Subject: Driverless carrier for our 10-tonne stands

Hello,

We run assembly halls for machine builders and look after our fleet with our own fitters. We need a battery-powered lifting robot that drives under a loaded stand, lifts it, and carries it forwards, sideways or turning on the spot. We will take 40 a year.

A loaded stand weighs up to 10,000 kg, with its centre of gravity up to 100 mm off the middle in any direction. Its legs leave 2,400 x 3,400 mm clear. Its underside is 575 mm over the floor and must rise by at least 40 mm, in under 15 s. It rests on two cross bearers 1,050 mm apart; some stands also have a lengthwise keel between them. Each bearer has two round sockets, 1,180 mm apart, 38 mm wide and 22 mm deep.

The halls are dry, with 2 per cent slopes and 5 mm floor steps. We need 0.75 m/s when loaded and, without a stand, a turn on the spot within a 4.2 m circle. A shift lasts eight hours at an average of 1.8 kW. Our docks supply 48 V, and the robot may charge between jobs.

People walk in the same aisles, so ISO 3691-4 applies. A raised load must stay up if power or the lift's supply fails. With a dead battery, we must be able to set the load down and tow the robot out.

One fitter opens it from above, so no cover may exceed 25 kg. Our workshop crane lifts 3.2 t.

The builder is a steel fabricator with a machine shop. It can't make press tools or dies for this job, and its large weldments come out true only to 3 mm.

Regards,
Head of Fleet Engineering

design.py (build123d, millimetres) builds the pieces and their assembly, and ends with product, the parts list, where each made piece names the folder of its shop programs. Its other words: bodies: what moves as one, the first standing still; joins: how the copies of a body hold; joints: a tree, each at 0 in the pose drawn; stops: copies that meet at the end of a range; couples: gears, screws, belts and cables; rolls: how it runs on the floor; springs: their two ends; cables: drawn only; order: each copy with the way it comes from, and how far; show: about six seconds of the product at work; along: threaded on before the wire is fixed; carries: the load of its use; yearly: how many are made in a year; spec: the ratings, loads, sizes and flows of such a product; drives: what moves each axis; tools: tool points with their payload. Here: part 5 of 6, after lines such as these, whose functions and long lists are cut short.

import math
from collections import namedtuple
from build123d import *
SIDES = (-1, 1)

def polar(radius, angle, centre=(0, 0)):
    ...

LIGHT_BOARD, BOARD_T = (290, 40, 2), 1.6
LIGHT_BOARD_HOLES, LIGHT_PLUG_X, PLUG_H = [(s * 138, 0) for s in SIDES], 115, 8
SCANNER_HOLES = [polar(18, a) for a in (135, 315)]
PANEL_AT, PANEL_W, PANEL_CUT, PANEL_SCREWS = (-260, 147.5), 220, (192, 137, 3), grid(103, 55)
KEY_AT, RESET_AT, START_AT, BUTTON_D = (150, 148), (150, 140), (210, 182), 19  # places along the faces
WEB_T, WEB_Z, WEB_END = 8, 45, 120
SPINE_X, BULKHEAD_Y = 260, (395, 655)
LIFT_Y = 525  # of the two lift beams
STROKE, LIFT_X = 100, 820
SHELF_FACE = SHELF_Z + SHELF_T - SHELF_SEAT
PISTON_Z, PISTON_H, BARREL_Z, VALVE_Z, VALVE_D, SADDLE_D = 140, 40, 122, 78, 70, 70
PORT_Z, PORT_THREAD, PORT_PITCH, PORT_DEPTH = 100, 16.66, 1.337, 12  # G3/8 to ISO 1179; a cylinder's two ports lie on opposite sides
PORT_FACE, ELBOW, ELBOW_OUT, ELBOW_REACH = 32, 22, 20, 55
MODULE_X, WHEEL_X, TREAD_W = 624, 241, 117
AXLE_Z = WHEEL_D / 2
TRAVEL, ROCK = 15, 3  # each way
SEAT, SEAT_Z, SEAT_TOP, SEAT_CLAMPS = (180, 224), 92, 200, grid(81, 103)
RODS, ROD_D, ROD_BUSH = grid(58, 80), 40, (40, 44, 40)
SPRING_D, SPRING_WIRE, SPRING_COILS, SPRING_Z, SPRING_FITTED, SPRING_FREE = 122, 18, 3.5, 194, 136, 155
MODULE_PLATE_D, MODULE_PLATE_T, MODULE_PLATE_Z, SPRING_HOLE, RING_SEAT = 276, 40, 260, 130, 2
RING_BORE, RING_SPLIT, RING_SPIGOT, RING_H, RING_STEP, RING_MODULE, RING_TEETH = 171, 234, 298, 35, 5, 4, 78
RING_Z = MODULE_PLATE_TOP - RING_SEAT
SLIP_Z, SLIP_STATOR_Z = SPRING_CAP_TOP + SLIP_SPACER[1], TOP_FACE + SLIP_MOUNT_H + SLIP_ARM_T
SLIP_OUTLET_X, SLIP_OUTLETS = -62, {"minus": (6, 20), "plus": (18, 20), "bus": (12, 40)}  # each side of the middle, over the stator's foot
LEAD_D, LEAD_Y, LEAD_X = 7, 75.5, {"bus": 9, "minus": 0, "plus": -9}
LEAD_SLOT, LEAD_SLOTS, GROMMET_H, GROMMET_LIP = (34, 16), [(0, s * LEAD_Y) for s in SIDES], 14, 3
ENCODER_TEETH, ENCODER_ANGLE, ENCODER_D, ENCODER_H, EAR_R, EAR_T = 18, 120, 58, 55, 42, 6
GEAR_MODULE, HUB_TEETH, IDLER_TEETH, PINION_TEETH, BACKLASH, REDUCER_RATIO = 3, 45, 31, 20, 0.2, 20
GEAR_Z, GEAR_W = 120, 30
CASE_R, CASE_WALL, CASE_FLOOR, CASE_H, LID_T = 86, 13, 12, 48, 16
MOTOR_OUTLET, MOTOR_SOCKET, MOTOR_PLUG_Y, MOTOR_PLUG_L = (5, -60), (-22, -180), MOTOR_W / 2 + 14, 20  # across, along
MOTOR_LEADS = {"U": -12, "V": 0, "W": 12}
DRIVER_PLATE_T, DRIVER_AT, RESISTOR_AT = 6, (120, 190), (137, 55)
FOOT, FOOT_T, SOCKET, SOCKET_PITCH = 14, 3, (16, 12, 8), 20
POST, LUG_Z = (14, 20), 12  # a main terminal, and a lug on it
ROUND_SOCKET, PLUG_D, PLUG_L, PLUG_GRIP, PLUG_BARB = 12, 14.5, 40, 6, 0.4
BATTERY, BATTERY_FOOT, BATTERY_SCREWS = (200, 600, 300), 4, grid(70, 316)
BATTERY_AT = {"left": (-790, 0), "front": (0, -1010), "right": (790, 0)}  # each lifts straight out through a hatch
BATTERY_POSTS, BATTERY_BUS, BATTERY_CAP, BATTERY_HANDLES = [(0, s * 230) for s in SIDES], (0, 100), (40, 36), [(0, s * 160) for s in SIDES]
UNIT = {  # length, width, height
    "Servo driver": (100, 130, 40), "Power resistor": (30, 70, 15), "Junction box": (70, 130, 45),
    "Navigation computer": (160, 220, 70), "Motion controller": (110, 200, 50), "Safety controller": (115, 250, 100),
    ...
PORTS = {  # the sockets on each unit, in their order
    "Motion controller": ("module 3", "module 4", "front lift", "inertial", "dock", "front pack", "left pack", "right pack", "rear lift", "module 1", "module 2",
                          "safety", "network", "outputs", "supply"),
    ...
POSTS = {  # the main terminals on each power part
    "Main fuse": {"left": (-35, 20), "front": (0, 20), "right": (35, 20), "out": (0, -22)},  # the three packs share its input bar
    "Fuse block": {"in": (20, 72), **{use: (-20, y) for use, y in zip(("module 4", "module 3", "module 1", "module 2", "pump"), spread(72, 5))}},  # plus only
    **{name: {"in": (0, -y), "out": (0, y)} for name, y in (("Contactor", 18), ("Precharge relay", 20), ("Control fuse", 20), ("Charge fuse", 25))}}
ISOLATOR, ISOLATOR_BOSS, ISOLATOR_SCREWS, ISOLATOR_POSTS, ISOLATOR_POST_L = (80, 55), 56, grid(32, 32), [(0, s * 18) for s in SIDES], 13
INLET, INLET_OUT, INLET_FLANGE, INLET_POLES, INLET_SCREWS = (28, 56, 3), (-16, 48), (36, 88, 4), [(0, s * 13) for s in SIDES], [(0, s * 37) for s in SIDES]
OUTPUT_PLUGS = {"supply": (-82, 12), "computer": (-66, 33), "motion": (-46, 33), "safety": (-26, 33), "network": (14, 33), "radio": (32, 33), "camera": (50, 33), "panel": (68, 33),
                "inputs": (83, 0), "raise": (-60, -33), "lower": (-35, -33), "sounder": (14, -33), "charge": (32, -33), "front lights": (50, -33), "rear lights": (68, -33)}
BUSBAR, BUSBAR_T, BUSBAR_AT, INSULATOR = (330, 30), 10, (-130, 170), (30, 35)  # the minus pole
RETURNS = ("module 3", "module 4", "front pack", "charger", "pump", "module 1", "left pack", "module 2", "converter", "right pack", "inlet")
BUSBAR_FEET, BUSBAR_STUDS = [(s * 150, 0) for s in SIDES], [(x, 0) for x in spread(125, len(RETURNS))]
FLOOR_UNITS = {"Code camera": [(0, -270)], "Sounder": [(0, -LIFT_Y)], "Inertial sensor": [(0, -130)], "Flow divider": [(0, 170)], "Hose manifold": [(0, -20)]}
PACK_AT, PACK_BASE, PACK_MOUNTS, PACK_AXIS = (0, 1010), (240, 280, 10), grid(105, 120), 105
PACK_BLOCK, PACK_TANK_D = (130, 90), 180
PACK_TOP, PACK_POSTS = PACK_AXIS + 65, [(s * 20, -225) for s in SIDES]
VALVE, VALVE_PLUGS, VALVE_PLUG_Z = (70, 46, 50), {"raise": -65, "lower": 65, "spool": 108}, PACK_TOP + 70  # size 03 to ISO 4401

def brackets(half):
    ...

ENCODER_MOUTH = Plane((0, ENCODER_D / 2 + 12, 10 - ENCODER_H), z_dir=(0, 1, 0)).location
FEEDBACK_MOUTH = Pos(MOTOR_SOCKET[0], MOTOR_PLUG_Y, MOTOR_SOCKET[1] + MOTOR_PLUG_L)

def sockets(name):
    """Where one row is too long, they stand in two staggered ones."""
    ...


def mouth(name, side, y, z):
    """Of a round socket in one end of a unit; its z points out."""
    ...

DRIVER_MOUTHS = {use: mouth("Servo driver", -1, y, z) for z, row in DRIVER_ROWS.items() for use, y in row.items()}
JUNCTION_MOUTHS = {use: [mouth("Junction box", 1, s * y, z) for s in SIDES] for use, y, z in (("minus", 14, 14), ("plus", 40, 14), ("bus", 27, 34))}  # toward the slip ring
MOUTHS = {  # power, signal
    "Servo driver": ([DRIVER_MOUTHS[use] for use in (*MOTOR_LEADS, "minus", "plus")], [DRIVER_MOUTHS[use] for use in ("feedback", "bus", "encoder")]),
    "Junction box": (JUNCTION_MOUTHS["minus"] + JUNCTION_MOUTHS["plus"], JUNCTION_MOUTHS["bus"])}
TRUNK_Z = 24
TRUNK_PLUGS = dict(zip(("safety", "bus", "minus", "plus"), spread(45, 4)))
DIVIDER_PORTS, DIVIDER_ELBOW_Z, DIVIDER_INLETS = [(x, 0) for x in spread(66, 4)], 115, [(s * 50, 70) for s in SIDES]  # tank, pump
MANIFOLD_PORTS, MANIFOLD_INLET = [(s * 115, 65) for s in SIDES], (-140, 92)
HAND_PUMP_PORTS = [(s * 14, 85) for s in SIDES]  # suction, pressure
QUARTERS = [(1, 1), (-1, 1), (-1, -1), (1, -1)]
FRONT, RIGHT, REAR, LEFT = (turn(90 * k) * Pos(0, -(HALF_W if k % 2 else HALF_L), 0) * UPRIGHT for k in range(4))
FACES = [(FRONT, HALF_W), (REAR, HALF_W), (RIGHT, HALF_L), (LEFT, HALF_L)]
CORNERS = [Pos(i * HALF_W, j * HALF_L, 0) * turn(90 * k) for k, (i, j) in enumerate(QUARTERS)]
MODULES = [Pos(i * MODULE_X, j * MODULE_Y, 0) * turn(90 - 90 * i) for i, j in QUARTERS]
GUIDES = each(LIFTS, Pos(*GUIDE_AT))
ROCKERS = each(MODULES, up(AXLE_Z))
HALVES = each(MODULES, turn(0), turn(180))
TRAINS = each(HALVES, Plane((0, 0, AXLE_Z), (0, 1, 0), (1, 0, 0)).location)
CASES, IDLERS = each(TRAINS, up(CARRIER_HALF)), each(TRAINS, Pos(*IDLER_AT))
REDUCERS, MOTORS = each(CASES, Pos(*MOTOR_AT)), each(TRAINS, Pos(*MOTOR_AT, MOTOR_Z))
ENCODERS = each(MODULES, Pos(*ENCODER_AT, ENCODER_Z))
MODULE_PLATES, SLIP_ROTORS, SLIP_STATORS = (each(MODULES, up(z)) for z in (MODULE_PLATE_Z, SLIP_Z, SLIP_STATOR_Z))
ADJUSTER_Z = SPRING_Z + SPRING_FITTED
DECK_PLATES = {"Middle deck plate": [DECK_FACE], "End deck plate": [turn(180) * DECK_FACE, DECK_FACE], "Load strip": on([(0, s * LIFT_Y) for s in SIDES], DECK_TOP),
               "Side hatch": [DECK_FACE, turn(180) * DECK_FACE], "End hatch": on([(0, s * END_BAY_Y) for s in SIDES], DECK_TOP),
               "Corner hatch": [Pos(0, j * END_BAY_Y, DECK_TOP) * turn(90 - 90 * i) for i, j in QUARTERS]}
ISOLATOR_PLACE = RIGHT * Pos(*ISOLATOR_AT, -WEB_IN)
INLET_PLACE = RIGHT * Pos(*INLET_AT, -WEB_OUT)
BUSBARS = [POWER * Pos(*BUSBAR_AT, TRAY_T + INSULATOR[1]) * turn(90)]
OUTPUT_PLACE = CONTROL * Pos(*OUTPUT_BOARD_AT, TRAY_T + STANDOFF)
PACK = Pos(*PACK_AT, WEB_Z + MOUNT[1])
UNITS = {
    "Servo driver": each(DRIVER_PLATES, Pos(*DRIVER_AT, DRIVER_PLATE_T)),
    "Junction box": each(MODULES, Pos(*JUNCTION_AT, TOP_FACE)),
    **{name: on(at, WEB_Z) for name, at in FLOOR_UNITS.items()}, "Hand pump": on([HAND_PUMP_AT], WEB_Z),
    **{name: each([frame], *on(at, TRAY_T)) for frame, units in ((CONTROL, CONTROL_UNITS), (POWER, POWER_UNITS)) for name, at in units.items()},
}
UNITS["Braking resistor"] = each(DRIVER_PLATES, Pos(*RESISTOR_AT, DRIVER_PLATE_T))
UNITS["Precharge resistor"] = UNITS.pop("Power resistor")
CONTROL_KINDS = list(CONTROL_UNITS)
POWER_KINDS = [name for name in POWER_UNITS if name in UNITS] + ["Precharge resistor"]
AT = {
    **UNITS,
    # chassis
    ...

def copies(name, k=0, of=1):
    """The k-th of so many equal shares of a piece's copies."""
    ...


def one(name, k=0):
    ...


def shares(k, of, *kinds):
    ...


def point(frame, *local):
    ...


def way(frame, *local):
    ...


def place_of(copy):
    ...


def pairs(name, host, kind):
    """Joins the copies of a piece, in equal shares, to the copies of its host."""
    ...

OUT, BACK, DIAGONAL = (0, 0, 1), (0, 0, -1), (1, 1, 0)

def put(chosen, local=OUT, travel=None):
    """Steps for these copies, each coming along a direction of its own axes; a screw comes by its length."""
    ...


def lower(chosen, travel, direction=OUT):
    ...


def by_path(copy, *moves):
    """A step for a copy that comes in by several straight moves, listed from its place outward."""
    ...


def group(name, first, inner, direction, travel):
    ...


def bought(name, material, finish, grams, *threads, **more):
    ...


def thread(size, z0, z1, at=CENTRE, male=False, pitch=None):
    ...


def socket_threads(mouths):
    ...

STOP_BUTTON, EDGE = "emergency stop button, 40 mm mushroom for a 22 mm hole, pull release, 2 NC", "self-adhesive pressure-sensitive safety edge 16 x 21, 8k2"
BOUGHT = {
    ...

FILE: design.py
    "Hand pump": bought("hydraulic hand pump, 20 cm3 a stroke, 50 bar relief valve, with a loose lever", "steel", "#b02a1e paint", 3200),
    **{name: bought(f"rubber edge trim for 10 mm plate, {length} long", "rubber EPDM", "black rubber", round(0.07 * length))
       for name, length in (("Spine trim", 1350), ("Bulkhead trim", 1250), ("Hose trim", 610), ("Slot trim", 490))},
    "Light grommet": bought("rubber grommet for a 28 mm hole, 10 mm panel", "rubber EPDM", "black rubber", 5),
    "Panel grommet": bought("rubber grommet for a 56 mm hole, 8 mm panel", "rubber EPDM", "black rubber", 9),
    "Battery": bought("LiFePO4 battery pack 48 V 100 Ah, 120 A, with protection (BMS), thermistor, 200 A terminal fuse and lifting handles", "steel", "#24405e paint", 52000),
    "Servo driver": bought("servo driver 48 V 40 A, 100 A peak, 24 V logic supply, CANopen, safe torque off, safe brake output with release input, 80 A single-pole sockets",
                           "aluminium", "#30343a paint", 950, socket_threads(MOUTHS["Servo driver"][1])),
    "Braking resistor": bought("aluminium-clad braking resistor 5 ohm 100 W", "aluminium", "aluminium", 110),
    "Precharge resistor": bought("aluminium-clad precharge resistor 22 ohm 100 W", "aluminium", "aluminium", 110),
    "Junction box": bought("junction box 48 V with two 50 A fuses, 80 A single-pole power and M12 signal sockets, IP65", "aluminium", "#8a8d90 paint", 700, socket_threads(MOUTHS["Junction box"][1])),
    "Distributor": bought("passive distribution box 24 V, four ways with 4 A fuses, and through terminals for their safety and release cores", "PC-ABS", "#8a8d90 plastic", 250),
    "Charge inlet": bought("two-pole panel battery socket 175 A, keyed for 48 V, finger-proof", "PC", "#2c5aa0 plastic", 170),
    "Navigation computer": bought("fanless industrial computer 24 V 45 W", "aluminium", "#30343a paint", 2600),
    "Motion controller": bought("vehicle motion controller 24 V 10 W, four CAN buses", "aluminium", "aluminium", 900),
    "Safety controller": bought("two-channel safety controller 24 V 8 W, PL e", "PC-ABS", "#f2c200 plastic", 700),
    "Network switch": bought("industrial Ethernet switch, 8 ports, 24 V 5 W", "aluminium", "#24405e paint", 600),
    "Radio": bought("industrial WLAN client 24 V 5 W, for two outside aerials", "aluminium", "#8a8d90 paint", 300),
    "Inertial sensor": bought("six-axis inertial sensor 24 V 1 W, CAN", "aluminium", "#c85a14 paint", 110),
    "Code camera": bought("floor code reading camera 24 V 6 W", "aluminium", "#1f7a5a paint", 260),
    "Sounder": bought("warning sounder 24 V 6 W, 100 dB", "PC-ABS", "black plastic", 150),
    "Main fuse": bought("fuse 400 A 80 V in a holder with three input studs", "PBT-GF30 V0", "black plastic", 500),
    "Isolator": bought("panel battery isolator switch 48 V 400 A, with lockable handle", "PBT-GF30 V0", "#c0281e plastic", 600, thread(5, 0, -12, ISOLATOR_SCREWS)),
    "Precharge relay": bought("precharge relay 48 V 20 A, coil 24 V with suppressor", "PBT-GF30 V0", "black plastic", 120),
    "Control fuse": bought("fuse 20 A 80 V in its holder", "PBT-GF30 V0", "black plastic", 50), "Charge fuse": bought("fuse 160 A 80 V in its holder", "PBT-GF30 V0", "black plastic", 110),
    "Contactor": bought("sealed contactor 48 V 400 A, coil 24 V with suppressor, mirror contact", "PBT-GF30 V0", "black plastic", 430),
    "Converter": bought("isolated DC converter 48 V to 24 V, 600 W, with two outlets and a remote on input", "aluminium", "aluminium", 1500),
    "Fuse block": bought("five-way fuse block 80 V with one common input, four fuses of 100 A and one of 80 A", "PBT-GF30 V0", "black plastic", 700),
    "Scanner": bought("laser scanner 270 degrees, 24 V 4 W, Ethernet and zone outputs", "PC", "#181818 plastic", 130, thread(4, 0, 10, SCANNER_HOLES)),
    "Stop button body": bought(STOP_BUTTON, "pa6", "black plastic", 14, thread(22, -13, -0.5, male=True, pitch=1.5)), "Stop button head": bought(STOP_BUTTON, "pa6", "#ff3434 plastic", 14),
    "Stop button nut": bought(STOP_BUTTON, "pa6", "grey plastic", 4, thread(22, 0, 6, pitch=1.5)), "Stop button contacts": bought(STOP_BUTTON, "pa6", "grey plastic", 28),
    **{name: bought(what, "stainless steel", finish, 35, thread(BUTTON_D, -20, 0, male=True, pitch=1)) for name, what, finish in (
        ("Key switch", "panel key switch 19 mm, 2 positions, 2 A", "stainless steel"), ("Reset button", "panel push button 19 mm, momentary, raised, 5 A, black", "black plastic"),
        ("Start button", "panel push button 19 mm, momentary, raised, 5 A, white", "white plastic"),
        ("Release socket", "panel socket 19 mm, 4 poles, 10 A, with cap", "black plastic"))},
    "Button nut": bought("hex lock nut M19x1, 22 across flats, 2.5 high", "brass", "nickel", 3, thread(BUTTON_D, 0, 2.5, pitch=1)),
    "Touch panel": bought("7 inch touch panel 24 V 8 W", "PC-ABS", "#2a2a2a plastic", 650, thread(4, 0, 6.8, PANEL_SCREWS)),
    "Docking link": bought("infrared docking transceiver 24 V", "PC", "#0c0c0c plastic", 20), "Aerial": bought("self-adhesive on-metal WLAN aerial", "PC", "#0c0c0c plastic", 12),
    "End bumper": bought(EDGE + ", 1713 long", "rubber EPDM", "#1a1a1a rubber", 480), "Side bumper": bought(EDGE + ", 870 long", "rubber EPDM", "#1a1a1a rubber", 245),
    "Corner bumper": bought(EDGE + ", corner piece", "rubber EPDM", "#1a1a1a rubber", 110),
}

WELDED_DECK = ("Side tube", "End tube", "Lift beam", "Centre beam", "End stringer", "Middle stringer", "Deck nose", "Nose plate", "Lift pad", "Guide socket", "Pin sleeve")
JOINT_PARTS, MATS = ("Joint sleeve", "Joint rubber", "Joint shell"), ("Deck mat", "Middle mat")
ROCKER_PLUGS = ("Driver power plug", "Driver signal plug", "Feedback plug", "Encoder bus plug", "Socket cap")
BODIES = {"chassis": [], "deck": shares(0, 1, *WELDED_DECK, *DECK_PLATES, "Hatch rib", "End hatch rib", *MATS, "Deck screw", "Locating pin", "Pin washer", "Pin screw",
                                        "Cylinder rod", "Guide rod", *JOINT_PARTS, "Guide rod washer", "Guide rod screw", "Saddle screw")}
JOINTS = [{"name": "lift", "type": "slide", "on": "chassis", "moves": "deck", "at": point(GUIDES[0], 0, 0, SHELF_FACE), "axis": [0, 0, 1], "range": [0, STROKE]}]
STOPS_AT = [{"joint": "lift", "at": z, "between": ["Cylinder rod-1", "Cylinder barrel-1"]} for z in (0, STROKE)]  # each of the four pistons ends its stroke so
DRIVES = [{"joint": "lift", "by": ["Cylinder barrel-1", "Cylinder rod-1"], "rated": 130000, "peak": 168000, "speed": 10, "brake": True}]  # the figures of all four cylinders, whose valves are the brake
COUPLES, SPRINGS = [], []


def hinge(name, parent, frame, at, axis=OUT, **more):
    return {"name": name, "type": "hinge", "on": parent, "moves": name, "at": point(frame, *at), "axis": way(frame, *axis), **more}


for m, module in enumerate(MODULES):
    swivel, seat, rocker, reader = (f"{part} {m + 1}" for part in ("swivel", "suspension", "rocker", "encoder"))
    BODIES[swivel] = shares(m, 4, "Module plate", "Module rod", "Module rod screw", "End plate", "End plate screw", "Slewing inner ring", "Inner ring screw", "Spring cap", "Spring adjuster",
                            "Adjuster nut", "Slip ring spacer", "Slip ring rotor", "Slip ring screw", "Lead grommet", "Swivel encoder", "Encoder screw", "Encoder plug")
    BODIES[reader] = shares(m, 4, "Encoder shaft", "Encoder pinion", "Pinion set screw")
    BODIES[seat] = shares(m, 4, "Guide seat", "Rod bush", "Ride spring", "Load spring", "Rocker pin", "Keeper plate", "Keeper screw")
    BODIES[rocker] = shares(m, 4, "Carrier", "Rocker bush", "Rocker shim", "Stub axle", "Gear case", "Gear cover", "Case screw", "Gear cover screw", "Case dowel", "Hub seal",
                            "Grease nipple", "Grease vent", "Reducer housing", "Reducer screw", "Wheel motor", "Motor brake", "Motor encoder", "Idler pin", "Idler washer", "Needle cage", "Axle nut", "Inner bearing cone",
                            "Outer bearing cone", "Driver plate", "Driver plate screw", "Servo driver", "Braking resistor", "Driver screw", "Resistor screw", *ROCKER_PLUGS)
    JOINTS += [hinge(swivel, "chassis", module, (0, 0, RING_Z + RING_H / 2)),  # no motor of its own: its two wheels steer it and their brakes hold it
               hinge(reader, swivel, ENCODERS[m], (0, 0, 0)),
               {"name": seat, "type": "slide", "on": swivel, "moves": seat, "at": point(module, *RODS[0], SEAT_TOP), "axis": [0, 0, 1], "range": [-TRAVEL, TRAVEL]},
               hinge(rocker, seat, ROCKERS[m], (0, 0, 0), (0, 1, 0), range=[-ROCK, ROCK], holds_by="load")]  # both let the wheels follow an uneven floor
    STOPS_AT += [{"joint": rocker, "at": s * ROCK, "between": [one("Carrier", m), one("Guide seat", m)]} for s in SIDES]
    STOPS_AT += [{"joint": seat, "at": -TRAVEL, "between": [one("Guide seat", m), one("End plate", 2 * m)]},
                 {"joint": seat, "at": TRAVEL, "between": [one("Guide seat", m), one("Spring adjuster", m)]}]
    COUPLES.append({"follows": reader, "drive": swivel, "ratio": RING_TEETH / ENCODER_TEETH, "between": [one("Encoder pinion", m), one("Slewing outer ring", m)]})
    SPRINGS.append({"copy": one("Ride spring", m), "from": [seat, point(module, 0, 0, SPRING_Z)], "to": [swivel, point(module, 0, 0, ADJUSTER_Z)]})

for t, train in enumerate(TRAINS):
    rocker = f"rocker {t // 2 + 1}"
    wheel, idler, pinion, rotor = (f"{part} {t + 1}" for part in ("wheel", "idler", "pinion", "rotor"))
    BODIES[wheel] = shares(t, 8, "Wheel hub", "Inner bearing cup", "Outer bearing cup", "Wheel core", "Tyre band", "Wheel tread", "Wheel screw")
    BODIES[idler] = shares(t, 8, "Idler gear", "Needle cup")
    BODIES[pinion] = shares(t, 8, "Pinion", "Reducer output", "Pinion washer", "Pinion screw")
    BODIES[rotor] = shares(t, 8, "Motor rotor")
    JOINTS += [hinge(wheel, rocker, train, (0, 0, WHEEL_X)), hinge(idler, rocker, IDLERS[t], (0, 0, GEAR_Z + GEAR_W / 2)),
               hinge(pinion, rocker, REDUCERS[t], (0, 0, 0)), hinge(rotor, rocker, MOTORS[t], (0, 0, 0))]
    COUPLES += [{"follows": idler, "drive": wheel, "ratio": -HUB_TEETH / IDLER_TEETH, "between": [one("Idler gear", t), one("Wheel hub", t)]},
                {"follows": pinion, "drive": idler, "ratio": -IDLER_TEETH / PINION_TEETH, "between": [one("Pinion", t), one("Idler gear", t)]},
                {"follows": rotor, "drive": pinion, "ratio": REDUCER_RATIO, "between": [one("Motor rotor", t), one("Reducer output", t)], "unit": True}]
    # 4.8 N m and 3000 rpm through 45:1, at 90 per cent
    DRIVES.append({"joint": wheel, "by": [one("Wheel motor", t), one("Motor rotor", t)], "rated": 195, "peak": 480, "speed": 400, "brake": True})

# Welds are MAG fillets, and TIG seams ground flush on the covers.
WELDS = [(one("Spine", s), host) for s in range(2) for host in shares(0, 1, "Middle floor", "Front floor", "Rear floor", "Bulkhead", "End web", "Top plate")]
WELDS += [(one("Side web", s), host) for s in range(2) for host in shares(0, 1, "Middle floor", "Bulkhead", "Top plate") + [one("Top strip", s)]]
for k in range(2):
    WELDS += [(one("End web", k), one("Top plate", k)), (one("End web", k), one(("Front floor", "Rear floor")[k])), (one("Bulkhead", 2 * k), "Middle floor-1"), (one("Bulkhead", 2 * k + 1), "Middle floor-1"),
              (one("Bulkhead", 2 * k + 1), one("Top plate", k)), (one("End rail", k), one("Top plate", k)), (one("Side rail", k), one("Top strip", k))]
    WELDS += [(copy, host) for copy in (one("Side rail", k), one("Top strip", k)) for host in copies("Top plate")]
    WELDS += [(one("Side tube", k), host) for host in shares(0, 1, "End tube", "Lift beam")] + [(one("Middle stringer", k), host) for host in copies("Lift beam")]
    WELDS += [(copy, one("Lift beam", k)) for copy in ["Centre beam-1"] + copies("Pin sleeve", k, 2)] + [(lug, one("End web", k)) for lug in copies("Tow lug", k, 2)]
for q, (i, j) in enumerate(QUARTERS):
    side, end = (1 - i) // 2, (1 + j) // 2
    WELDS += [(one("Lift shelf", q), host) for host in [one("Side web", side)] + copies("Bulkhead", end, 2)]
    WELDS += [(one("Corner shelf", q), one("Side web", side)), (one("Corner shelf", q), one("End web", end)), (one("Module pad", q), one("Top plate", end)),
              (one("Guide socket", q), one("Lift beam", end)), (one("End stringer", q), one("End tube", end)), (one("End stringer", q), one("Lift beam", end)),
              (one("Lift pad", q), one("Lift beam", end)), (one("Deck nose", q), one("End tube", end)), (one("Corner sill", q), one("Upper corner", q)),
              (one("Corner sill", 4 + q // 2) if q % 2 else one("Scanner sill", q // 2), one("Lower corner", q))]
    WELDS += [(plate, host) for plate in copies("Nose plate", q, 4) for host in (one("Deck nose", q), one("Side tube", side))]
    WELDS += [(plate, host) for plate in copies("Pad rib", q, 4) for host in (one("Top plate", end), one("Spine", side), one("Side web", side))]
    WELDS += [(plate, one("Top plate", end)) for plate in copies("Pad stiffener", q, 4)]
WEBS, LINERS = shares(0, 1, "End web", "Side web"), shares(0, 1, "End liner", "Side liner")
WELDS += list(zip(copies("Cover bracket"), [plate for plate, (_, half) in zip(WEBS, FACES) for _ in 2 * brackets(half)])) + [("Charge bracket-1", "End web-1")]
WELDS += [(stay, plate) for k, plate in enumerate(WEBS) for stay in copies("Bumper stay", k, 4)]
HATCHES = shares(0, 1, "Side hatch", "Corner hatch", "End hatch")
HATCH_RIBS = [shares(0, 1, "Hatch rib", "End hatch rib")[2 * k:2 * k + 2] for k in range(len(HATCHES))]
WELDS += [(rib, hatch) for hatch, ribs in zip(HATCHES, HATCH_RIBS) for rib in ribs]
LOWER_COVERS = ["Front cover-1", "Rear cover-1", "Right cover-1", "Left cover-1"]
CORNER_LINERS = [one("Corner liner" if q % 2 else "Scanner liner", q // 2) for q in range(4)]
GLUED = [*zip(copies("Rest strip"), copies("Top plate")), *zip(shares(0, 1, *MATS), shares(0, 1, "Load strip", "Middle deck plate")),
         *zip(shares(0, 1, "End bumper", "Side bumper"), LOWER_COVERS + copies("Service cover")), *zip(copies("Corner bumper"), copies("Lower corner")), *zip(copies("Arch curtain"), CORNER_LINERS),
         *[(lens, LINERS[k // 2]) for k, lens in enumerate(copies("Light lens"))], *zip(copies("Aerial"), copies("End liner"))]  # lenses, aerials and bumpers are on foam tape, drawn without thickness
JOINS = [[*pair, "weld"] for pair in WELDS] + [[*pair, "glue"] for pair in GLUED]
JOINS += [[nut, cover, "press"] for k, cover in enumerate(LOWER_COVERS) for nut in copies("Cup nut", k, 4)]
for pressed, host in (("Stub axle", "Carrier"), ("Rocker bush", "Carrier"), ("Rod bush", "Guide seat"), ("Guide bush", "Guide housing"), ("Idler pin", "Gear case"), ("Case dowel", "Gear case"),
                      ("Hub seal", "Gear cover"), ("Needle cup", "Idler gear"), ("Inner bearing cup", "Wheel hub"), ("Outer bearing cup", "Wheel hub"),
                      ("Lead grommet", "Module plate"), ("Tyre band", "Wheel core"), ("Joint shell", "Guide socket")):
    JOINS += pairs(pressed, host, "press")  # the axles are shrunk into their heated seats
JOINS += pairs("Driver power plug", "Servo driver", "snap") + pairs("Box power plug", "Junction box", "snap")


def train_steps(t):
    mine = lambda *kinds: shares(t, 8, *kinds)
    out, back = way(TRAINS[t], *OUT), way(TRAINS[t], *BACK)
    return [*lower(mine("Gear case"), 170, out), *put(mine("Case screw")),
            *lower(mine("Reducer housing", "Reducer output", "Wheel motor", "Motor rotor", "Motor brake", "Motor encoder"), 50, back), *put(mine("Reducer screw")),
            *put(mine("Pinion"), travel=40), *put(mine("Pinion washer"), travel=10), *put(mine("Pinion screw")),
            *put(mine("Idler pin"), travel=50), *put(mine("Case dowel"), travel=15), *put(mine("Idler washer")[:1], travel=50),
            *group(f"idler {t + 1}", mine("Idler gear"), lower(mine("Needle cup", "Needle cage"), 30, out), out, 50), *put(mine("Idler washer")[1:], travel=15),
            *group(f"hub {t + 1}", mine("Wheel hub"), lower(mine("Inner bearing cup", "Inner bearing cone"), 30, back) + lower(mine("Outer bearing cup", "Outer bearing cone"), 40, out), out, 155),
            *put(mine("Axle nut"), travel=20), *group(f"gear cover {t + 1}", mine("Gear cover"), lower(mine("Hub seal", "Grease nipple", "Grease vent"), 15, out), out, 125), *put(mine("Gear cover screw")),
            *group(f"wheel {t + 1}", mine("Wheel core"), lower(mine("Tyre band", "Wheel tread"), 120, out), out, 95), *put(mine("Wheel screw")),
            *put(mine("Driver plate"), travel=50), *put(mine("Driver plate screw")), *lower(mine("Servo driver", "Braking resistor"), 50), *put(mine("Driver screw", "Resistor screw"))]


def module_steps(m):
    mine = lambda *kinds: shares(m, 4, *kinds)
    swivel = [*put(mine("Module rod"), BACK, 20), *put(mine("Module rod screw")), *lower(mine("Swivel encoder", "Encoder shaft"), 70, BACK), *put(mine("Encoder screw")),
              *lower(mine("Encoder pinion"), 30), *put(mine("Pinion set screw")), *lower(mine("Slewing inner ring", "Slewing outer ring"), 40),
              *group(f"spring cap {m + 1}", mine("Spring cap"), put(mine("Spring adjuster"), BACK, 70) + put(mine("Adjuster nut"), travel=30), OUT, 130), *put(mine("Inner ring screw"))]
    inner = [*put(mine("Rocker bush"), travel=45), *put(mine("Stub axle"), travel=70),
             *group(f"seat {m + 1}", mine("Guide seat"), put(mine("Rod bush"), travel=45), OUT, 90), *lower(mine("Rocker shim"), 70, BACK),
             *put(mine("Rocker pin"), travel=230), *put(mine("Keeper plate"), (0, 1, 0), 10), *put(mine("Keeper screw")), *train_steps(2 * m), *train_steps(2 * m + 1),
             *lower(mine("Ride spring", "Load spring"), 80), *group(f"swivel {m + 1}", mine("Module plate"), swivel, OUT, 260),
             *put(mine("End plate"), travel=30), *put(mine("End plate screw")),
             *lower(mine("Slip ring spacer"), 20), *lower(mine("Slip ring rotor", "Slip ring stator"), 20), *put(mine("Slip ring screw")),
             *[by_path(grommet, (0, 0, -GROMMET_H - 2), [220 * v for v in way(MODULES[m], 0, s, 0)]) for s, grommet in zip(SIDES, mine("Lead grommet"))],
             *put(mine(*ROCKER_PLUGS, "Encoder plug"), travel=2 * PLUG_GRIP)]
    return group(f"module {m + 1}", mine("Carrier"), inner, BACK, 480)


def cover_steps(k):
    mine, out = lambda *kinds: shares(k, 4, *kinds), way(FACES[k][0], *OUT)
    button = [*lower(mine("Stop button body", "Stop button head"), 50, out), *put(mine("Stop button nut"), travel=15), *put(mine("Stop button contacts"), BACK, 20)]
    inner = [*put(mine("Cup nut"), travel=5), *put(mine("Cup gasket"), travel=10), *group(f"stop {k + 1}", mine("Stop cup"), button, out, 85), *put(mine("Cup screw"))]
    if LOWER_COVERS[k].startswith("Right"):
        inner += put(shares(0, 1, "Reset button", "Start button", "Release socket"), travel=35) + put(copies("Button nut")[1:], travel=35)
    if LOWER_COVERS[k].startswith("Left"):
        inner += put(shares(0, 1, "Key switch", "Touch panel"), travel=35) + put(copies("Button nut")[:1], travel=35) + put("Panel screw")
    return group(f"lower cover {k + 1}", LOWER_COVERS[k:k + 1], inner, out, 90)


def guide_rod_steps(q):
    mine = lambda *kinds: shares(q, 4, *kinds)
    return group(f"guide rod {q + 1}", mine("Guide rod"), [*lower(mine(*JOINT_PARTS), 45), *lower(mine("Guide rod washer"), 10), *put(mine("Guide rod screw"))], BACK, 60)


def corner_group(name, q, first, second, direction):
    return group(f"{name} {q + 1}", [first], put([second], direction, 40), way(CORNERS[q], *DIAGONAL), 120)


CHASSIS_STEPS = [
    {"put": ["Middle floor-1"]}, *lower(shares(0, 1, "Front floor", "Rear floor"), 20), *lower("Spine", 20), *lower("Bulkhead", 320), *put(WEBS, travel=30), *lower("Lift shelf", 90),
    *lower("Corner shelf", 160), *put("Cover bracket", travel=30), *put("Charge bracket", travel=30), *lower("Top plate", 20), *lower("Top strip", 20),
    *put(shares(0, 1, "End rail", "Side rail"), travel=20), *lower("Module pad", 330, BACK), *lower("Pad rib", 330, BACK), *lower("Pad stiffener", 20),
    *put(shares(0, 1, "Tow lug", "Bumper stay"), (1, 0, 0), 20)]
DECK_STEPS = [
    *lower("Lift beam", 160), *lower("End tube", 160), *lower(["Side tube-2"], 20, (-1, 0, 0)), *lower(shares(0, 1, "End stringer", "Middle stringer"), 110),
    *lower(shares(0, 1, "Centre beam", "Pin sleeve"), 160), *put("Nose plate", (0, 1, 0), 80), *put("Deck nose", (0, 1, 0), 80), *lower(shares(0, 1, "Lift pad", "Guide socket"), 20, BACK),
    *lower("Locating pin", 160), *put("Pin washer", travel=10), *put("Pin screw"), *[step for q in range(4) for step in guide_rod_steps(q)]]
CHARGER_STEPS = [*put(shares(0, 1, "Contact bar", "Pilot pad"), travel=25), *put("Bar screw"), *put("Bar terminal screw"), *put("Pad terminal screw")]
CONTROL_STEPS = [*lower(shares(0, 1, *CONTROL_KINDS, "Standoff"), 30), *put("Control unit screw"), *lower("Output board", 20), *put("Board screw")]
POWER_STEPS = [*lower(shares(0, 1, *POWER_KINDS, "Insulator"), 30), *put("Power unit screw"), *put("Insulator screw"), *lower("Busbar", 20), *put("Busbar screw"), *put("Terminal screw")]
ORDER = [
    *CHASSIS_STEPS, *put(shares(0, 1, "Spine trim", "Hose trim", "Slot trim", "Bulkhead trim", "Light grommet", "Panel grommet"), travel=14),
    *lower(shares(0, 1, "Rest strip", "Eye bolt"), 50), *put("Eye washer", travel=35), *put("Eye nut", travel=35),
    *put(LINERS, travel=70), *[s for q in range(4) for s in corner_group("liner", q, CORNER_LINERS[q], one("Arch curtain", q), BACK)], *put("Liner screw"), *put("Aerial", travel=70),
    *put("Light lens", BACK, 20), *put("Light board", BACK, 20), *put("Light screw"),
    *group("charging block", ["Charge block-1"], CHARGER_STEPS, way(FRONT, *OUT), 30), *put("Charge block screw"), *put("Docking link", travel=30), *put("Dock screw"),
    *[s for m in range(4) for s in module_steps(m)], *put("Outer ring screw"), *lower("Torque arm mount", 20), *put("Torque arm", (1, 0, 0), 40), *put("Torque arm screw"),
    *[s for q in range(4) for s in lower(shares(q, 4, "Cylinder barrel", "Cylinder rod"), 300)], *put("Cylinder screw"),
    *[by_path(elbow, [14 * v for v in way(place_of(elbow), *OUT)], (-350 * i, 0, 0), (0, 0, 320)) for q, (i, _) in enumerate(QUARTERS) for elbow in copies("Hose elbow", q, 4)],
    *[s for q in range(4) for s in group(f"guide {q + 1}", [one("Guide housing", q)], put(copies("Guide bush", q, 4), travel=45), OUT, 210)], *put("Housing screw"),
    *lower(shares(0, 1, "Pack mount", "Tray mount", *FLOOR_UNITS, "Hand pump", "Junction box"), 340), *put("Unit screw", travel=340), *lower("Power pack", 320), *put("Pack screw", travel=320),
    by_path("Isolator-1", (-120, 0, 0), (0, 0, 260)), *put("Isolator screw"), *put("Charge inlet", travel=30), *put("Inlet screw"),
    *put(shares(0, 1, "Box power plug", "Box signal plug"), travel=2 * PLUG_GRIP), *lower("Battery", 340), *put("Battery screw", travel=340),
    *group("control tray", ["Control tray-1"], CONTROL_STEPS, OUT, 320), *group("power tray", ["Power tray-1"], POWER_STEPS, OUT, 320), *put("Tray screw", travel=320),
    *lower("Tray lid", 20), *put("Tray lid screw"),
    *[s for q in range(4) for s in corner_group("lower corner", q, one("Lower corner", q), one("Corner sill", 4 + q // 2) if q % 2 else one("Scanner sill", q // 2), OUT)],
    *lower("Scanner", 160), *put("Scanner screw"), *lower("Corner cap", 20), *put("Cap screw"),
    *[s for q in range(4) for s in corner_group("upper corner", q, one("Upper corner", q), one("Corner sill", q), BACK)],
    *[s for k in range(4) for s in cover_steps(k)], *put(shares(0, 1, "Service cover", "End band", "Side band"), travel=60), *put("Cover screw"), *put("Band screw"),
    *put(shares(0, 1, "End bumper", "Side bumper"), travel=20), *put("Corner bumper", DIAGONAL, 30),
    *group("deck", ["Side tube-1"], DECK_STEPS, OUT, 350), *put("Saddle screw", travel=195),
    *lower(shares(0, 1, "End deck plate", "Middle deck plate", "Load strip"), 30),
    *[s for k, (hatch, ribs) in enumerate(zip(HATCHES, HATCH_RIBS)) for s in group(f"hatch {k + 1}", [hatch], lower(ribs, 10, BACK), OUT, 50)],
    *put("Deck screw"), *lower(shares(0, 1, *MATS), 30)]


def steer(angle):
    """Each module turns on the spot, its two wheels running against each other."""
    return {**{f"swivel {m + 1}": angle for m in range(4)}, **{f"wheel {t + 1}": -round(angle * WHEEL_X / AXLE_Z) for t in range(8)}}

# Supply rails
#   48 V battery   3 LiFePO4 packs, 300 Ah, 360 A lasting and 600 A at peak, to which the controller limits the drives; each pack > its own 200 A terminal fuse > 50 mm2, 14 mm >
#                  400 A main fuse > 95 mm2, 18 mm > isolator in the right face > contactor 1's input
#   48 V charging  contact bars > contactor 4, closed only when pilot pads and docking link answer > 160 A fuse > main fuse's output, on the packs' side of the isolator;
#                  120 A, 35 mm2, 12 mm. With the isolator off the converter is dead, so contactor 4 opens. The robot docks when 20 per cent is left, and between jobs
#   48 V inlet     socket in the right face > the same 160 A fuse, with no contactor between: a charger's lead wakes packs that have cut off; 35 mm2, 12 mm
#   48 V drives    safety contactors 1 and 2 > the fuse block's common input > four ways of 100 A to the modules, and one of 80 A to the pump
#   precharge      relay and 22 ohm in series across contactor 2: the safety controller closes contactor 1 and the relay, then contactor 2 when the drivers report their
#                  link within 3 V of the packs (16 mF, 1 s), then opens the relay
#   48 V return    the busbar, with a stud each for the three packs, the four modules, the pump, the charger, the inlet and the converter
#   24 V control   contactor 1's input > 20 A fuse > converter, switched on by the key > output board: fused ways to computer, motion controller, safety controller, switch,
#                  radio, camera and panel, 8 A in all; scanners and small sensors are fed by their controller
#   24 V modules   converter's second outlet > 2.5 mm2, 8 mm > distributor, 4 A a way > safety lines > slip rings > drivers' logic, encoders and brakes, 1.8 A a module;
#                  a safety stop leaves it on, so positions and fault states are kept
#   Both poles are insulated from the frame; there is no mains on board.
# Motors, brakes and encoders
#   wheel motors 1 to 8      each on the servo driver beside it: 40 A, 100 A peak, in three 6 mm leads of 6 mm2, each with its power plug; encoder and brake in a fourth
#   servo drivers            48 V behind a 50 A fuse in two 7 mm leads of 10 mm2, each with its power plug; CAN, 24 V, safe torque off and brake release in a third. They are the
#                            slip ring's own leads: from its flange they pass the slots in cap and plate, are gripped by the grommet, and hang in a bow to the driver that
#                            takes up travel and rocking; from its stator they are plugged into the junction box. Braking resistor on 3 mm leads
#   swivel encoders          CAN and 24 V from the module's first driver, in a free bow, 5 mm
#   junction boxes           plus from the fuse block and minus from the busbar in 25 mm2, 11 mm; CAN from the motion controller, 8 mm; safety line from the distributor, 8 mm
#   pump motor               60 A through contactor 3, 16 mm2, 10 mm; its coil and mirror contact, and the valve's spool switch, on the safety controller
#   small coils              the valve's two solenoids, contactor 4 and the sounder on the output board; the motion controller's contacts that work it are fed behind 1 A
#   cylinders                stroke and pressure by CAN from cylinder to cylinder and on to the motion controller, 5 mm; it refuses a load that asks over 105 bar of any one,
#                            or whose centre of gravity, found from the four pressures, lies more than 225 to one side
# Oil
#   rest    both springs centre the directional valve, which opens all its ports to the tank. The deck moves only with a solenoid and the pump both on, and two
#           controllers work them: no blown fuse, loose plug, shorted output or welded contactor moves it, or turns it round
#   raise   pump > directional valve > flow divider > 14 mm hoses > piston sides, 83 bar with the payload; the rod sides return through the manifold
#   level   a section whose piston has ended its stroke blows off to the tank at 135 bar, or draws from it, until the other three have caught up; the last one asks
#           (3 x 135 + 105) / 4 + 10 of loss = 138 bar of the pump at most, under its 160
#   lower   pump > directional valve > manifold > 10 mm hoses > rod sides, held to 35 bar, of which 33 at most open the check valves. The piston sides drain through the divider,
#           which keeps the deck level, and then together through the lowering brake, which bears the load and holds 10 mm/s
#   hold    when the pump stops, or a hose bursts, the valves on each cylinder shut: it then holds in push and in pull, so the deck can't rock
#   warm    oil that warms behind a shut check valve bleeds into the hose through that valve's thermal relief, at 145 bar
# Stops and sensors
#   stop buttons             two channels each to the safety controller, 6 mm; it drops contactors 1 and 2, each on its own output, and safe torque off in the four safety
#                            lines: brakes close and the pump stops
#   bumpers                  the lengths of a face and the corner on its left in one loop closed by 8k2, on two more cores of that face's stop cable
#   scanners, buttons        safety controller; as the deck's edge closes on the chassis, it closes contactor 3 only at a standstill with the fields clear, and it
#                            stops the robot if that contactor, or the spool, isn't where it should be
#   other sensors            the scanners' Ethernet, camera, panel and radio on the switch; inertial sensor, docking link and packs on the motion controller
#   aerials                  one in the slot of each end, both on the radio, which takes the better signal
#   light boards             two chains of four from the output board, 5 mm; the last board's outlet stays free; there is no fan
# Recovery without power
#   Flat packs are charged at the inlet. Else the hand pump feeds the rod sides through the shuttle valve, and lowers the deck in 30 strokes. A hold-to-run pendant with its
#   own 24 V battery, in the release socket, opens the eight brakes by the distributor's through terminals and two cores of the safety lines, past all controllers.
#   With the load off and the corner hatches out, a pin spanner in each spring cap turns its module along or across (210 N m), and a staple from cap to pad locks it;
#   the robot is then towed by the lugs behind an end cover. Pendant, spanner and staples are the depot's kit.
# Lugs, crimped hose ends and the ties that hold the looms to the spines aren't drawn
BEND, HOSE_BEND = 3.2, 90  # radius of a cable's bends in diameters, and of a hose's
POWER_LEAD, SIGNAL, DATA_LEAD, SAFETY, PLUS, MINUS, HOSE = "#e8731a rubber", "#707070 rubber", "#2f8f4e rubber", "#e0c020 rubber", "#c0281e rubber", "black rubber", "#202020 rubber"
LOW_LOOM, TOP_LOOM = 200, 288  # heights of the signal looms in the middle bay; the power cables cross between them
CABLES = []


def cable(d, finish, *stretches):
    """Each stretch, (body, corners), is clipped to its body with rounded corners; from one stretch to the next the cable hangs free."""
    through = []
    for body, corners in stretches:
        corners = [Vector(p) for p in corners]
        runs = [b - a for a, b in zip(corners, corners[1:])]
        ways = [run.normalized() for run in runs]
        halves = [math.radians(a.get_angle(b)) / 2 for a, b in zip(ways, ways[1:])]
        want = [0] + [(HOSE_BEND if finish == HOSE else BEND * d) * math.tan(half) for half in halves] + [0]
        room = [min(1, run.length / (a + b + 1e-9)) for run, a, b in zip(runs, want, want[1:])]
        marks = [(corners[0], ways[0])]
        for corner, half, tangent, before, after, u, v in zip(corners[1:], halves, want[1:], room, room[1:], ways, ways[1:]):
            cut = tangent * min(before, after)
            crown = [(corner + (v - u).normalized() * cut * math.tan(half / 2), (u + v).normalized())] if half > 0.4 else []
            marks += [(corner - u * cut, u), *crown, (corner + v * cut, v)]
        marks.append((corners[-1], ways[-1]))
        kept = marks[:1] + [mark for last, mark in zip(marks, marks[1:-1]) if min((mark[0] - other[0]).length for other in (last, marks[-1])) > d / 2] + marks[-1:]
        through += [[body, [round(v, 2) + 0 for v in at], [round(v, 3) + 0 for v in heading]] for at, heading in kept]
    CABLES.append({"d": d, "finish": finish, "through": through})


def loom(d, finish, *corners):
    cable(d, finish, ("chassis", corners))


def spots(frame, *points):
    return [(frame * Pos(*p)).position for p in points]


def on_unit(name, x, y, z, k=0):
    return spots(UNITS[name][k], (x, y, z))[0]


def port(name, use, k=0):
    return on_unit(name, *sockets(name)[PORTS[name].index(use)], UNIT[name][2] + SOCKET[2], k)


def post(name, use, k=0):
    return on_unit(name, *POSTS[name][use], UNIT[name][2] + POST[1], k)


def lug(name, use, toward, k=0):
    """On the side of a post."""
    return post(name, use, k) + Vector(*toward) * POST[0] / 2 + Vector(0, 0, LUG_Z - POST[1])


def output(use):
    return spots(OUTPUT_PLACE, (*OUTPUT_PLUGS[use], BOARD_T + PLUG_H))[0]


def stud(use):
    return spots(BUSBARS[0], (*BUSBAR_STUDS[RETURNS.index(use)], BUSBAR_T + 8))[0]


def down(target, z):
    return [(target.X, target.Y, z), target]


def hop(d, finish, a, b, z):
    loom(d, finish, *down(a, z)[::-1], *down(b, z))


def corridor(x, z, target, y=None):
    """Along the middle bay at x, then out through the spine's window and down on to a socket."""
    return [(x, target.Y if y is None else y, z), *([] if y is None else [(target.X, y, z)]), *down(target, z)]


def through_spines(y, z):
    """From the power side to the control side, through both spines' windows."""
    return [(s * (SPINE_X + 50), y, z) for s in SIDES[::-1]]


def straight(frame, *reaches):
    """Out of a socket, through its plug."""
    return spots(frame, *[(0, 0, reach) for reach in reaches])


def module_cables(m):
    module, swivel, rocker, box = MODULES[m], f"swivel {m + 1}", f"rocker {m + 1}", UNITS["Junction box"][m]
    for k, s in enumerate(SIDES):
        half, driver, motor = (frames[2 * m + k] for frames in (HALVES, UNITS["Servo driver"], MOTORS))
        plug = lambda use, out=0, y=0, z=0: spots(driver, DRIVER_MOUTHS[use].position + Vector(-out, y, z))[0]
        for use, lead in MOTOR_LEADS.items():
            outlet = motor * Pos(MOTOR_OUTLET[0] + lead, MOTOR_PLUG_Y, MOTOR_OUTLET[1] + MOTOR_PLUG_L)
            cable(6, POWER_LEAD, (rocker, [*straight(outlet, 0, 16), plug(use, PLUG_L + 16), plug(use)]))
        cable(6, DATA_LEAD, (rocker, [*straight(motor * FEEDBACK_MOUTH, 0, 115), plug("feedback", PLUG_L + 42, z=-32), plug("feedback", PLUG_L + 12), plug("feedback")]))
        for use, finish, bow in (("bus", SIGNAL, 10), ("minus", MINUS, 18), ("plus", PLUS, 26)):
            x, knee = LEAD_X[use], MODULE_PLATE_Z - 12
            cable(LEAD_D, finish, (swivel, spots(half, (x, LEAD_Y, SLIP_Z), (x, LEAD_Y, knee), (x, LEAD_Y + 7, knee - 7))),
                  (rocker, [plug(use, PLUG_L + 10 + bow, -bow, -4), plug(use, PLUG_L + 10), plug(use)]))
            y, z = SLIP_OUTLETS[use]
            loom(LEAD_D, finish, *spots(SLIP_STATORS[m], *[(SLIP_OUTLET_X - out, s * y, z) for out in (0, 50)]), *straight(box * JUNCTION_MOUTHS[use][k], PLUG_L + 30, 0))
        side, z = RESISTOR_AT[0] + UNIT["Power resistor"][0] / 2, AXLE_Z + CASE_R + DRIVER_PLATE_T + 9
        cable(3, PLUS, (rocker, spots(half, (side, RESISTOR_AT[1] + 25, z), (side + 12, RESISTOR_AT[1] + 25, z), (side + 12, DRIVER_AT[1] - UNIT["Servo driver"][1] / 2, z))))
        if s < 0:
            out = straight(ENCODERS[m] * ENCODER_MOUTH, 0, PLUG_L + 5)
            cable(5, SIGNAL, (swivel, [*out, out[-1] + Vector(way(module, 1, 3, 0)) * 4]), (rocker, [plug("encoder", PLUG_L + 15, 9), plug("encoder", PLUG_L + 10), plug("encoder")]))
    # the four trunks drop through the top plate, and run side by side to the middle bay
    (i, j), name = QUARTERS[m], f"module {m + 1}"
    for use, d, finish, x, heights, target, y in (
            ("plus", 11, PLUS, 195, (260, 230), post("Fuse block", name), None), ("minus", 11, MINUS, 178, (275, 245), stud(name), None),
            ("bus", 8, SIGNAL, 163, (232, TOP_LOOM), port("Motion controller", name), None), ("safety", 8, SAFETY, 151, (245, TOP_LOOM - 8), port("Distributor", name), 185 + 7 * j)):
        gland, z = (box * mouth("Junction box", -1, TRUNK_PLUGS[use], TRUNK_Z)).position, heights[i > 0]
        loom(d, finish, gland, (i * x, gland.Y, gland.Z), (i * x, gland.Y, z), *corridor(i * x, z, target, y))


def battery_cables():
    lead_z = WEB_Z + BATTERY[2] + 23
    drops = {"left": ((-672, 215), (-672, 215)), "front": ((135, 260), (118, 245)), "right": ((672, 270), (672, 270))}  # where plus and minus go down, and to what height
    for (pack, (x0, y0)), place in zip(BATTERY_AT.items(), AT["Battery"]):
        for (_, y), (x, z), finish, target in zip(BATTERY_POSTS, drops[pack], (PLUS, MINUS), (post("Main fuse", pack), stud(pack + " pack"))):
            cap = (x0 + math.copysign(BATTERY_CAP[0] / 2, x - x0), y0 + y, lead_z)
            loom(14, finish, cap, (x, y0 + y, lead_z), *([(x, y0 + y, z)] if pack == "front" else []), *corridor(x, z, target))
        bus, x = spots(place, (*BATTERY_BUS, BATTERY[2] + SOCKET[2]))[0], -112 if pack == "front" else drops[pack][0][0]
        loom(5, SIGNAL, *down(bus, lead_z + 4)[::-1], (x, bus.Y, lead_z + 4), (x, bus.Y, TOP_LOOM + 3), *([(x, -60, TOP_LOOM + 3)] if pack == "front" else []),
             *down(port("Motion controller", pack + " pack"), TOP_LOOM + 3))
    # to the isolator and back, and from the inlet: along the bulkheads, clear of the right pack's feet and their screws
    lane = -356
    low, high = ([at, at - Vector(12, 0, 0), (at.X - 60, lane, at.Z)] for at in spots(ISOLATOR_PLACE, *[(x, y, -ISOLATOR[1] - ISOLATOR_POST_L) for x, y in ISOLATOR_POSTS]))
    start, end = lug("Main fuse", "out", (1, 0)), lug("Contactor", "in", (0, -1))
    loom(18, PLUS, start, start + Vector(30, 0, 0), (640, lane, low[0].Z), *low[::-1])
    loom(18, PLUS, *high, (end.X, lane, high[0].Z), end)
    minus, plus = spots(INLET_PLACE, *[(x, y, INLET_OUT[0]) for x, y in INLET_POLES])
    loom(12, PLUS, plus, (780, plus.Y, plus.Z), (660, plus.Y, 215), *corridor(660, 215, post("Charge fuse", "out")))
    loom(12, MINUS, minus, (640, minus.Y, minus.Z), (500, minus.Y, 190), *down(stud("inlet"), 190))


def tray_cables():
    # flat laminated copper between the main terminals: 32 x 5 in the drives' rail, 16 x 3 for pump and charger
    loom(5, PLUS, lug("Contactor", "out", (0, 1)), lug("Contactor", "in", (0, -1), 1))
    start, end = lug("Contactor", "out", (-1, 0), 1), lug("Fuse block", "in", (1, 0))
    loom(5, PLUS, start, start - Vector(100, 0, 0), end + Vector(50, 0, 0), end)
    aside = Vector(3, 0, 0)
    hop(3, PLUS, post("Fuse block", "pump"), post("Contactor", "out", 2), 180)
    start, end = lug("Contactor", "out", (1, 0), 3), lug("Charge fuse", "out", (-1, 0))
    loom(3, PLUS, start, start + Vector(36, 0, 0), end - Vector(16, 0, 0), end)
    start, end = post("Charge fuse", "in"), post("Main fuse", "out")
    loom(3, PLUS, *down(start, 165)[::-1], (start.X + 23, start.Y - 23, 165), *corridor(start.X + 23, 165, end))
    hop(4, PLUS, post("Contactor", "in"), post("Control fuse", "in"), 195)
    hop(4, PLUS, post("Control fuse", "out"), port("Converter", "plus"), 170)
    hop(4, MINUS, stud("converter"), port("Converter", "minus"), 170)
    resistor = [on_unit("Precharge resistor", 0, s * 28, UNIT["Power resistor"][2]) for s in SIDES]
    for a, b, z in ((post("Contactor", "in", 1), post("Precharge relay", "in") + 2 * aside, 184), (post("Precharge relay", "out"), resistor[1], 150), (resistor[0], post("Contactor", "out", 1), 176)):
        hop(3, PLUS, a, b, z)
    # from tray to tray, through both spines
    hop(8, PLUS, port("Converter", "out"), output("supply"), TOP_LOOM - 36)
    loom(8, PLUS, *down(port("Converter", "modules"), LOW_LOOM + 14)[::-1], *through_spines(240, LOW_LOOM + 14), *down(port("Distributor", "supply"), LOW_LOOM + 14))
    links = [(4, SAFETY, port("Precharge relay", "coil"), port("Safety controller", "precharge"))]
    links += [(4, SAFETY, port("Contactor", "coil", k), port("Safety controller", f"contactor {k + 1}")) for k in range(3)]
    links += [(4, SIGNAL, port("Contactor", "coil", 3), output("charge")), (6, SAFETY, port("Distributor", "safety"), port("Safety controller", "modules"))]
    for link in links:
        hop(*link, TOP_LOOM)
    units = {"computer": "Navigation computer", "motion": "Motion controller", "safety": "Safety controller", "radio": "Radio"}
    links = [(PLUS, output(use), port(name, "supply")) for use, name in {**units, "network": "Network switch"}.items()]
    links += [(DATA_LEAD, port("Network switch", use), port(name, "network")) for use, name in units.items()]
    links += [(SAFETY, port("Safety controller", "motion"), port("Motion controller", "safety")), (SIGNAL, port("Motion controller", "outputs"), output("inputs"))]
    for k, link in enumerate(links):
        hop(5, *link, 226 + 5 * k)


def lift_lines():
    divider, manifold, hand_pump = (UNIT[name][1] / 2 + SOCKET[2] for name in ("Flow divider", "Hose manifold", "Hand pump"))
    for q, (i, j) in enumerate(QUARTERS):
        rod_side, piston_side = (spots(place_of(elbow), (-ELBOW_REACH, 0, ELBOW_OUT))[0] for elbow in copies("Hose elbow", q, 4))
        start = on_unit("Flow divider", DIVIDER_PORTS[(0, 3, 1, 2)[(i > 0) + 2 * (j > 0)]][0], j * ELBOW / 2, DIVIDER_ELBOW_Z)
        loom(14, HOSE, start, *[(x, piston_side.Y, z) for x, z in ((start.X, start.Z), (i * 400, start.Z), (i * 620, PORT_Z))], piston_side)
        x, z = MANIFOLD_PORTS[i > 0]
        start = on_unit("Hose manifold", x, j * manifold, z)
        loom(10, HOSE, start, *[(x, rod_side.Y, z) for x, z in ((start.X, start.Z), (i * 400, start.Z), (i * 620, PORT_Z))], rod_side)
    # the pack's ports: raise, lower, tank and hand pump
    side = PACK_BLOCK[0] / 2
    tank, feed = (on_unit("Flow divider", x, divider, z) for x, z in DIVIDER_INLETS)
    suction, pressure = (on_unit("Hand pump", x, -hand_pump, z) for x, z in HAND_PUMP_PORTS)
    for d, start, lead, (x, y, z), lane in ((14, feed, 80, (side, 20, 70), 165), (10, on_unit("Hose manifold", MANIFOLD_INLET[0], ELBOW / 2, MANIFOLD_INLET[1]), 80, (-side, 20, 70), -165),
                                            (10, tank, 80, (-side, -25, 45), -175), (10, pressure, -30, (side, 20, 135), pressure.X)):
        loom(d, HOSE, start, start + Vector(0, lead, 0), *spots(PACK, (lane, y, z), (x, y, z)))
    x, z = polar(PACK_TANK_D / 2, -26, (0, PACK_AXIS))  # low on the tank
    loom(10, HOSE, suction, *spots(PACK, (suction.X, 100, z), (x, 100, z)))
    for j, use in zip(SIDES, ("front lift", "rear lift")):
        leave = lambda i, z, out: [(i * (LIFT_X + x), j * (LIFT_Y + y), z) for x, y in ((VALVE_D / 2, 0), (out - 20, 0), (out - 20, out), (-260, out))]
        loom(5, SIGNAL, *leave(1, PORT_Z + 8, 75), (330, j * (LIFT_Y + 75), 160), (-330, j * (LIFT_Y + 75), 160), *leave(-1, PORT_Z + 8, 75)[::-1])
        target = port("Motion controller", use)
        loom(5, SIGNAL, *leave(-1, PORT_Z - 8, 90), (target.X, j * (LIFT_Y + 90), 185), *down(target, 185))
    for at, finish, x, target in ((PACK_POSTS[0], PLUS, 124, post("Contactor", "in", 2)), (PACK_POSTS[1], MINUS, 138, stud("pump"))):
        loom(10, finish, *spots(PACK, (*at, PACK_AXIS + 80), (*at, PACK_AXIS + 122)), (at[0], LIFT_Y + 60, 292), (x, BULKHEAD_Y[0] - 30, LOW_LOOM), *corridor(x, LOW_LOOM, target))
    for use, finish, lane, target, y in (("raise", SIGNAL, -100, output("raise"), -220), ("lower", SIGNAL, -92, output("lower"), -232), ("spool", SAFETY, -84, port("Safety controller", "spool"), None)):
        loom(5, finish, *straight(PACK * Pos(VALVE_PLUGS[use], 0, VALVE_PLUG_Z), 0, 24), (lane, 880, 296), (lane, 400, 296), (lane, 280, LOW_LOOM + 6), *corridor(lane, LOW_LOOM + 6, target, y))
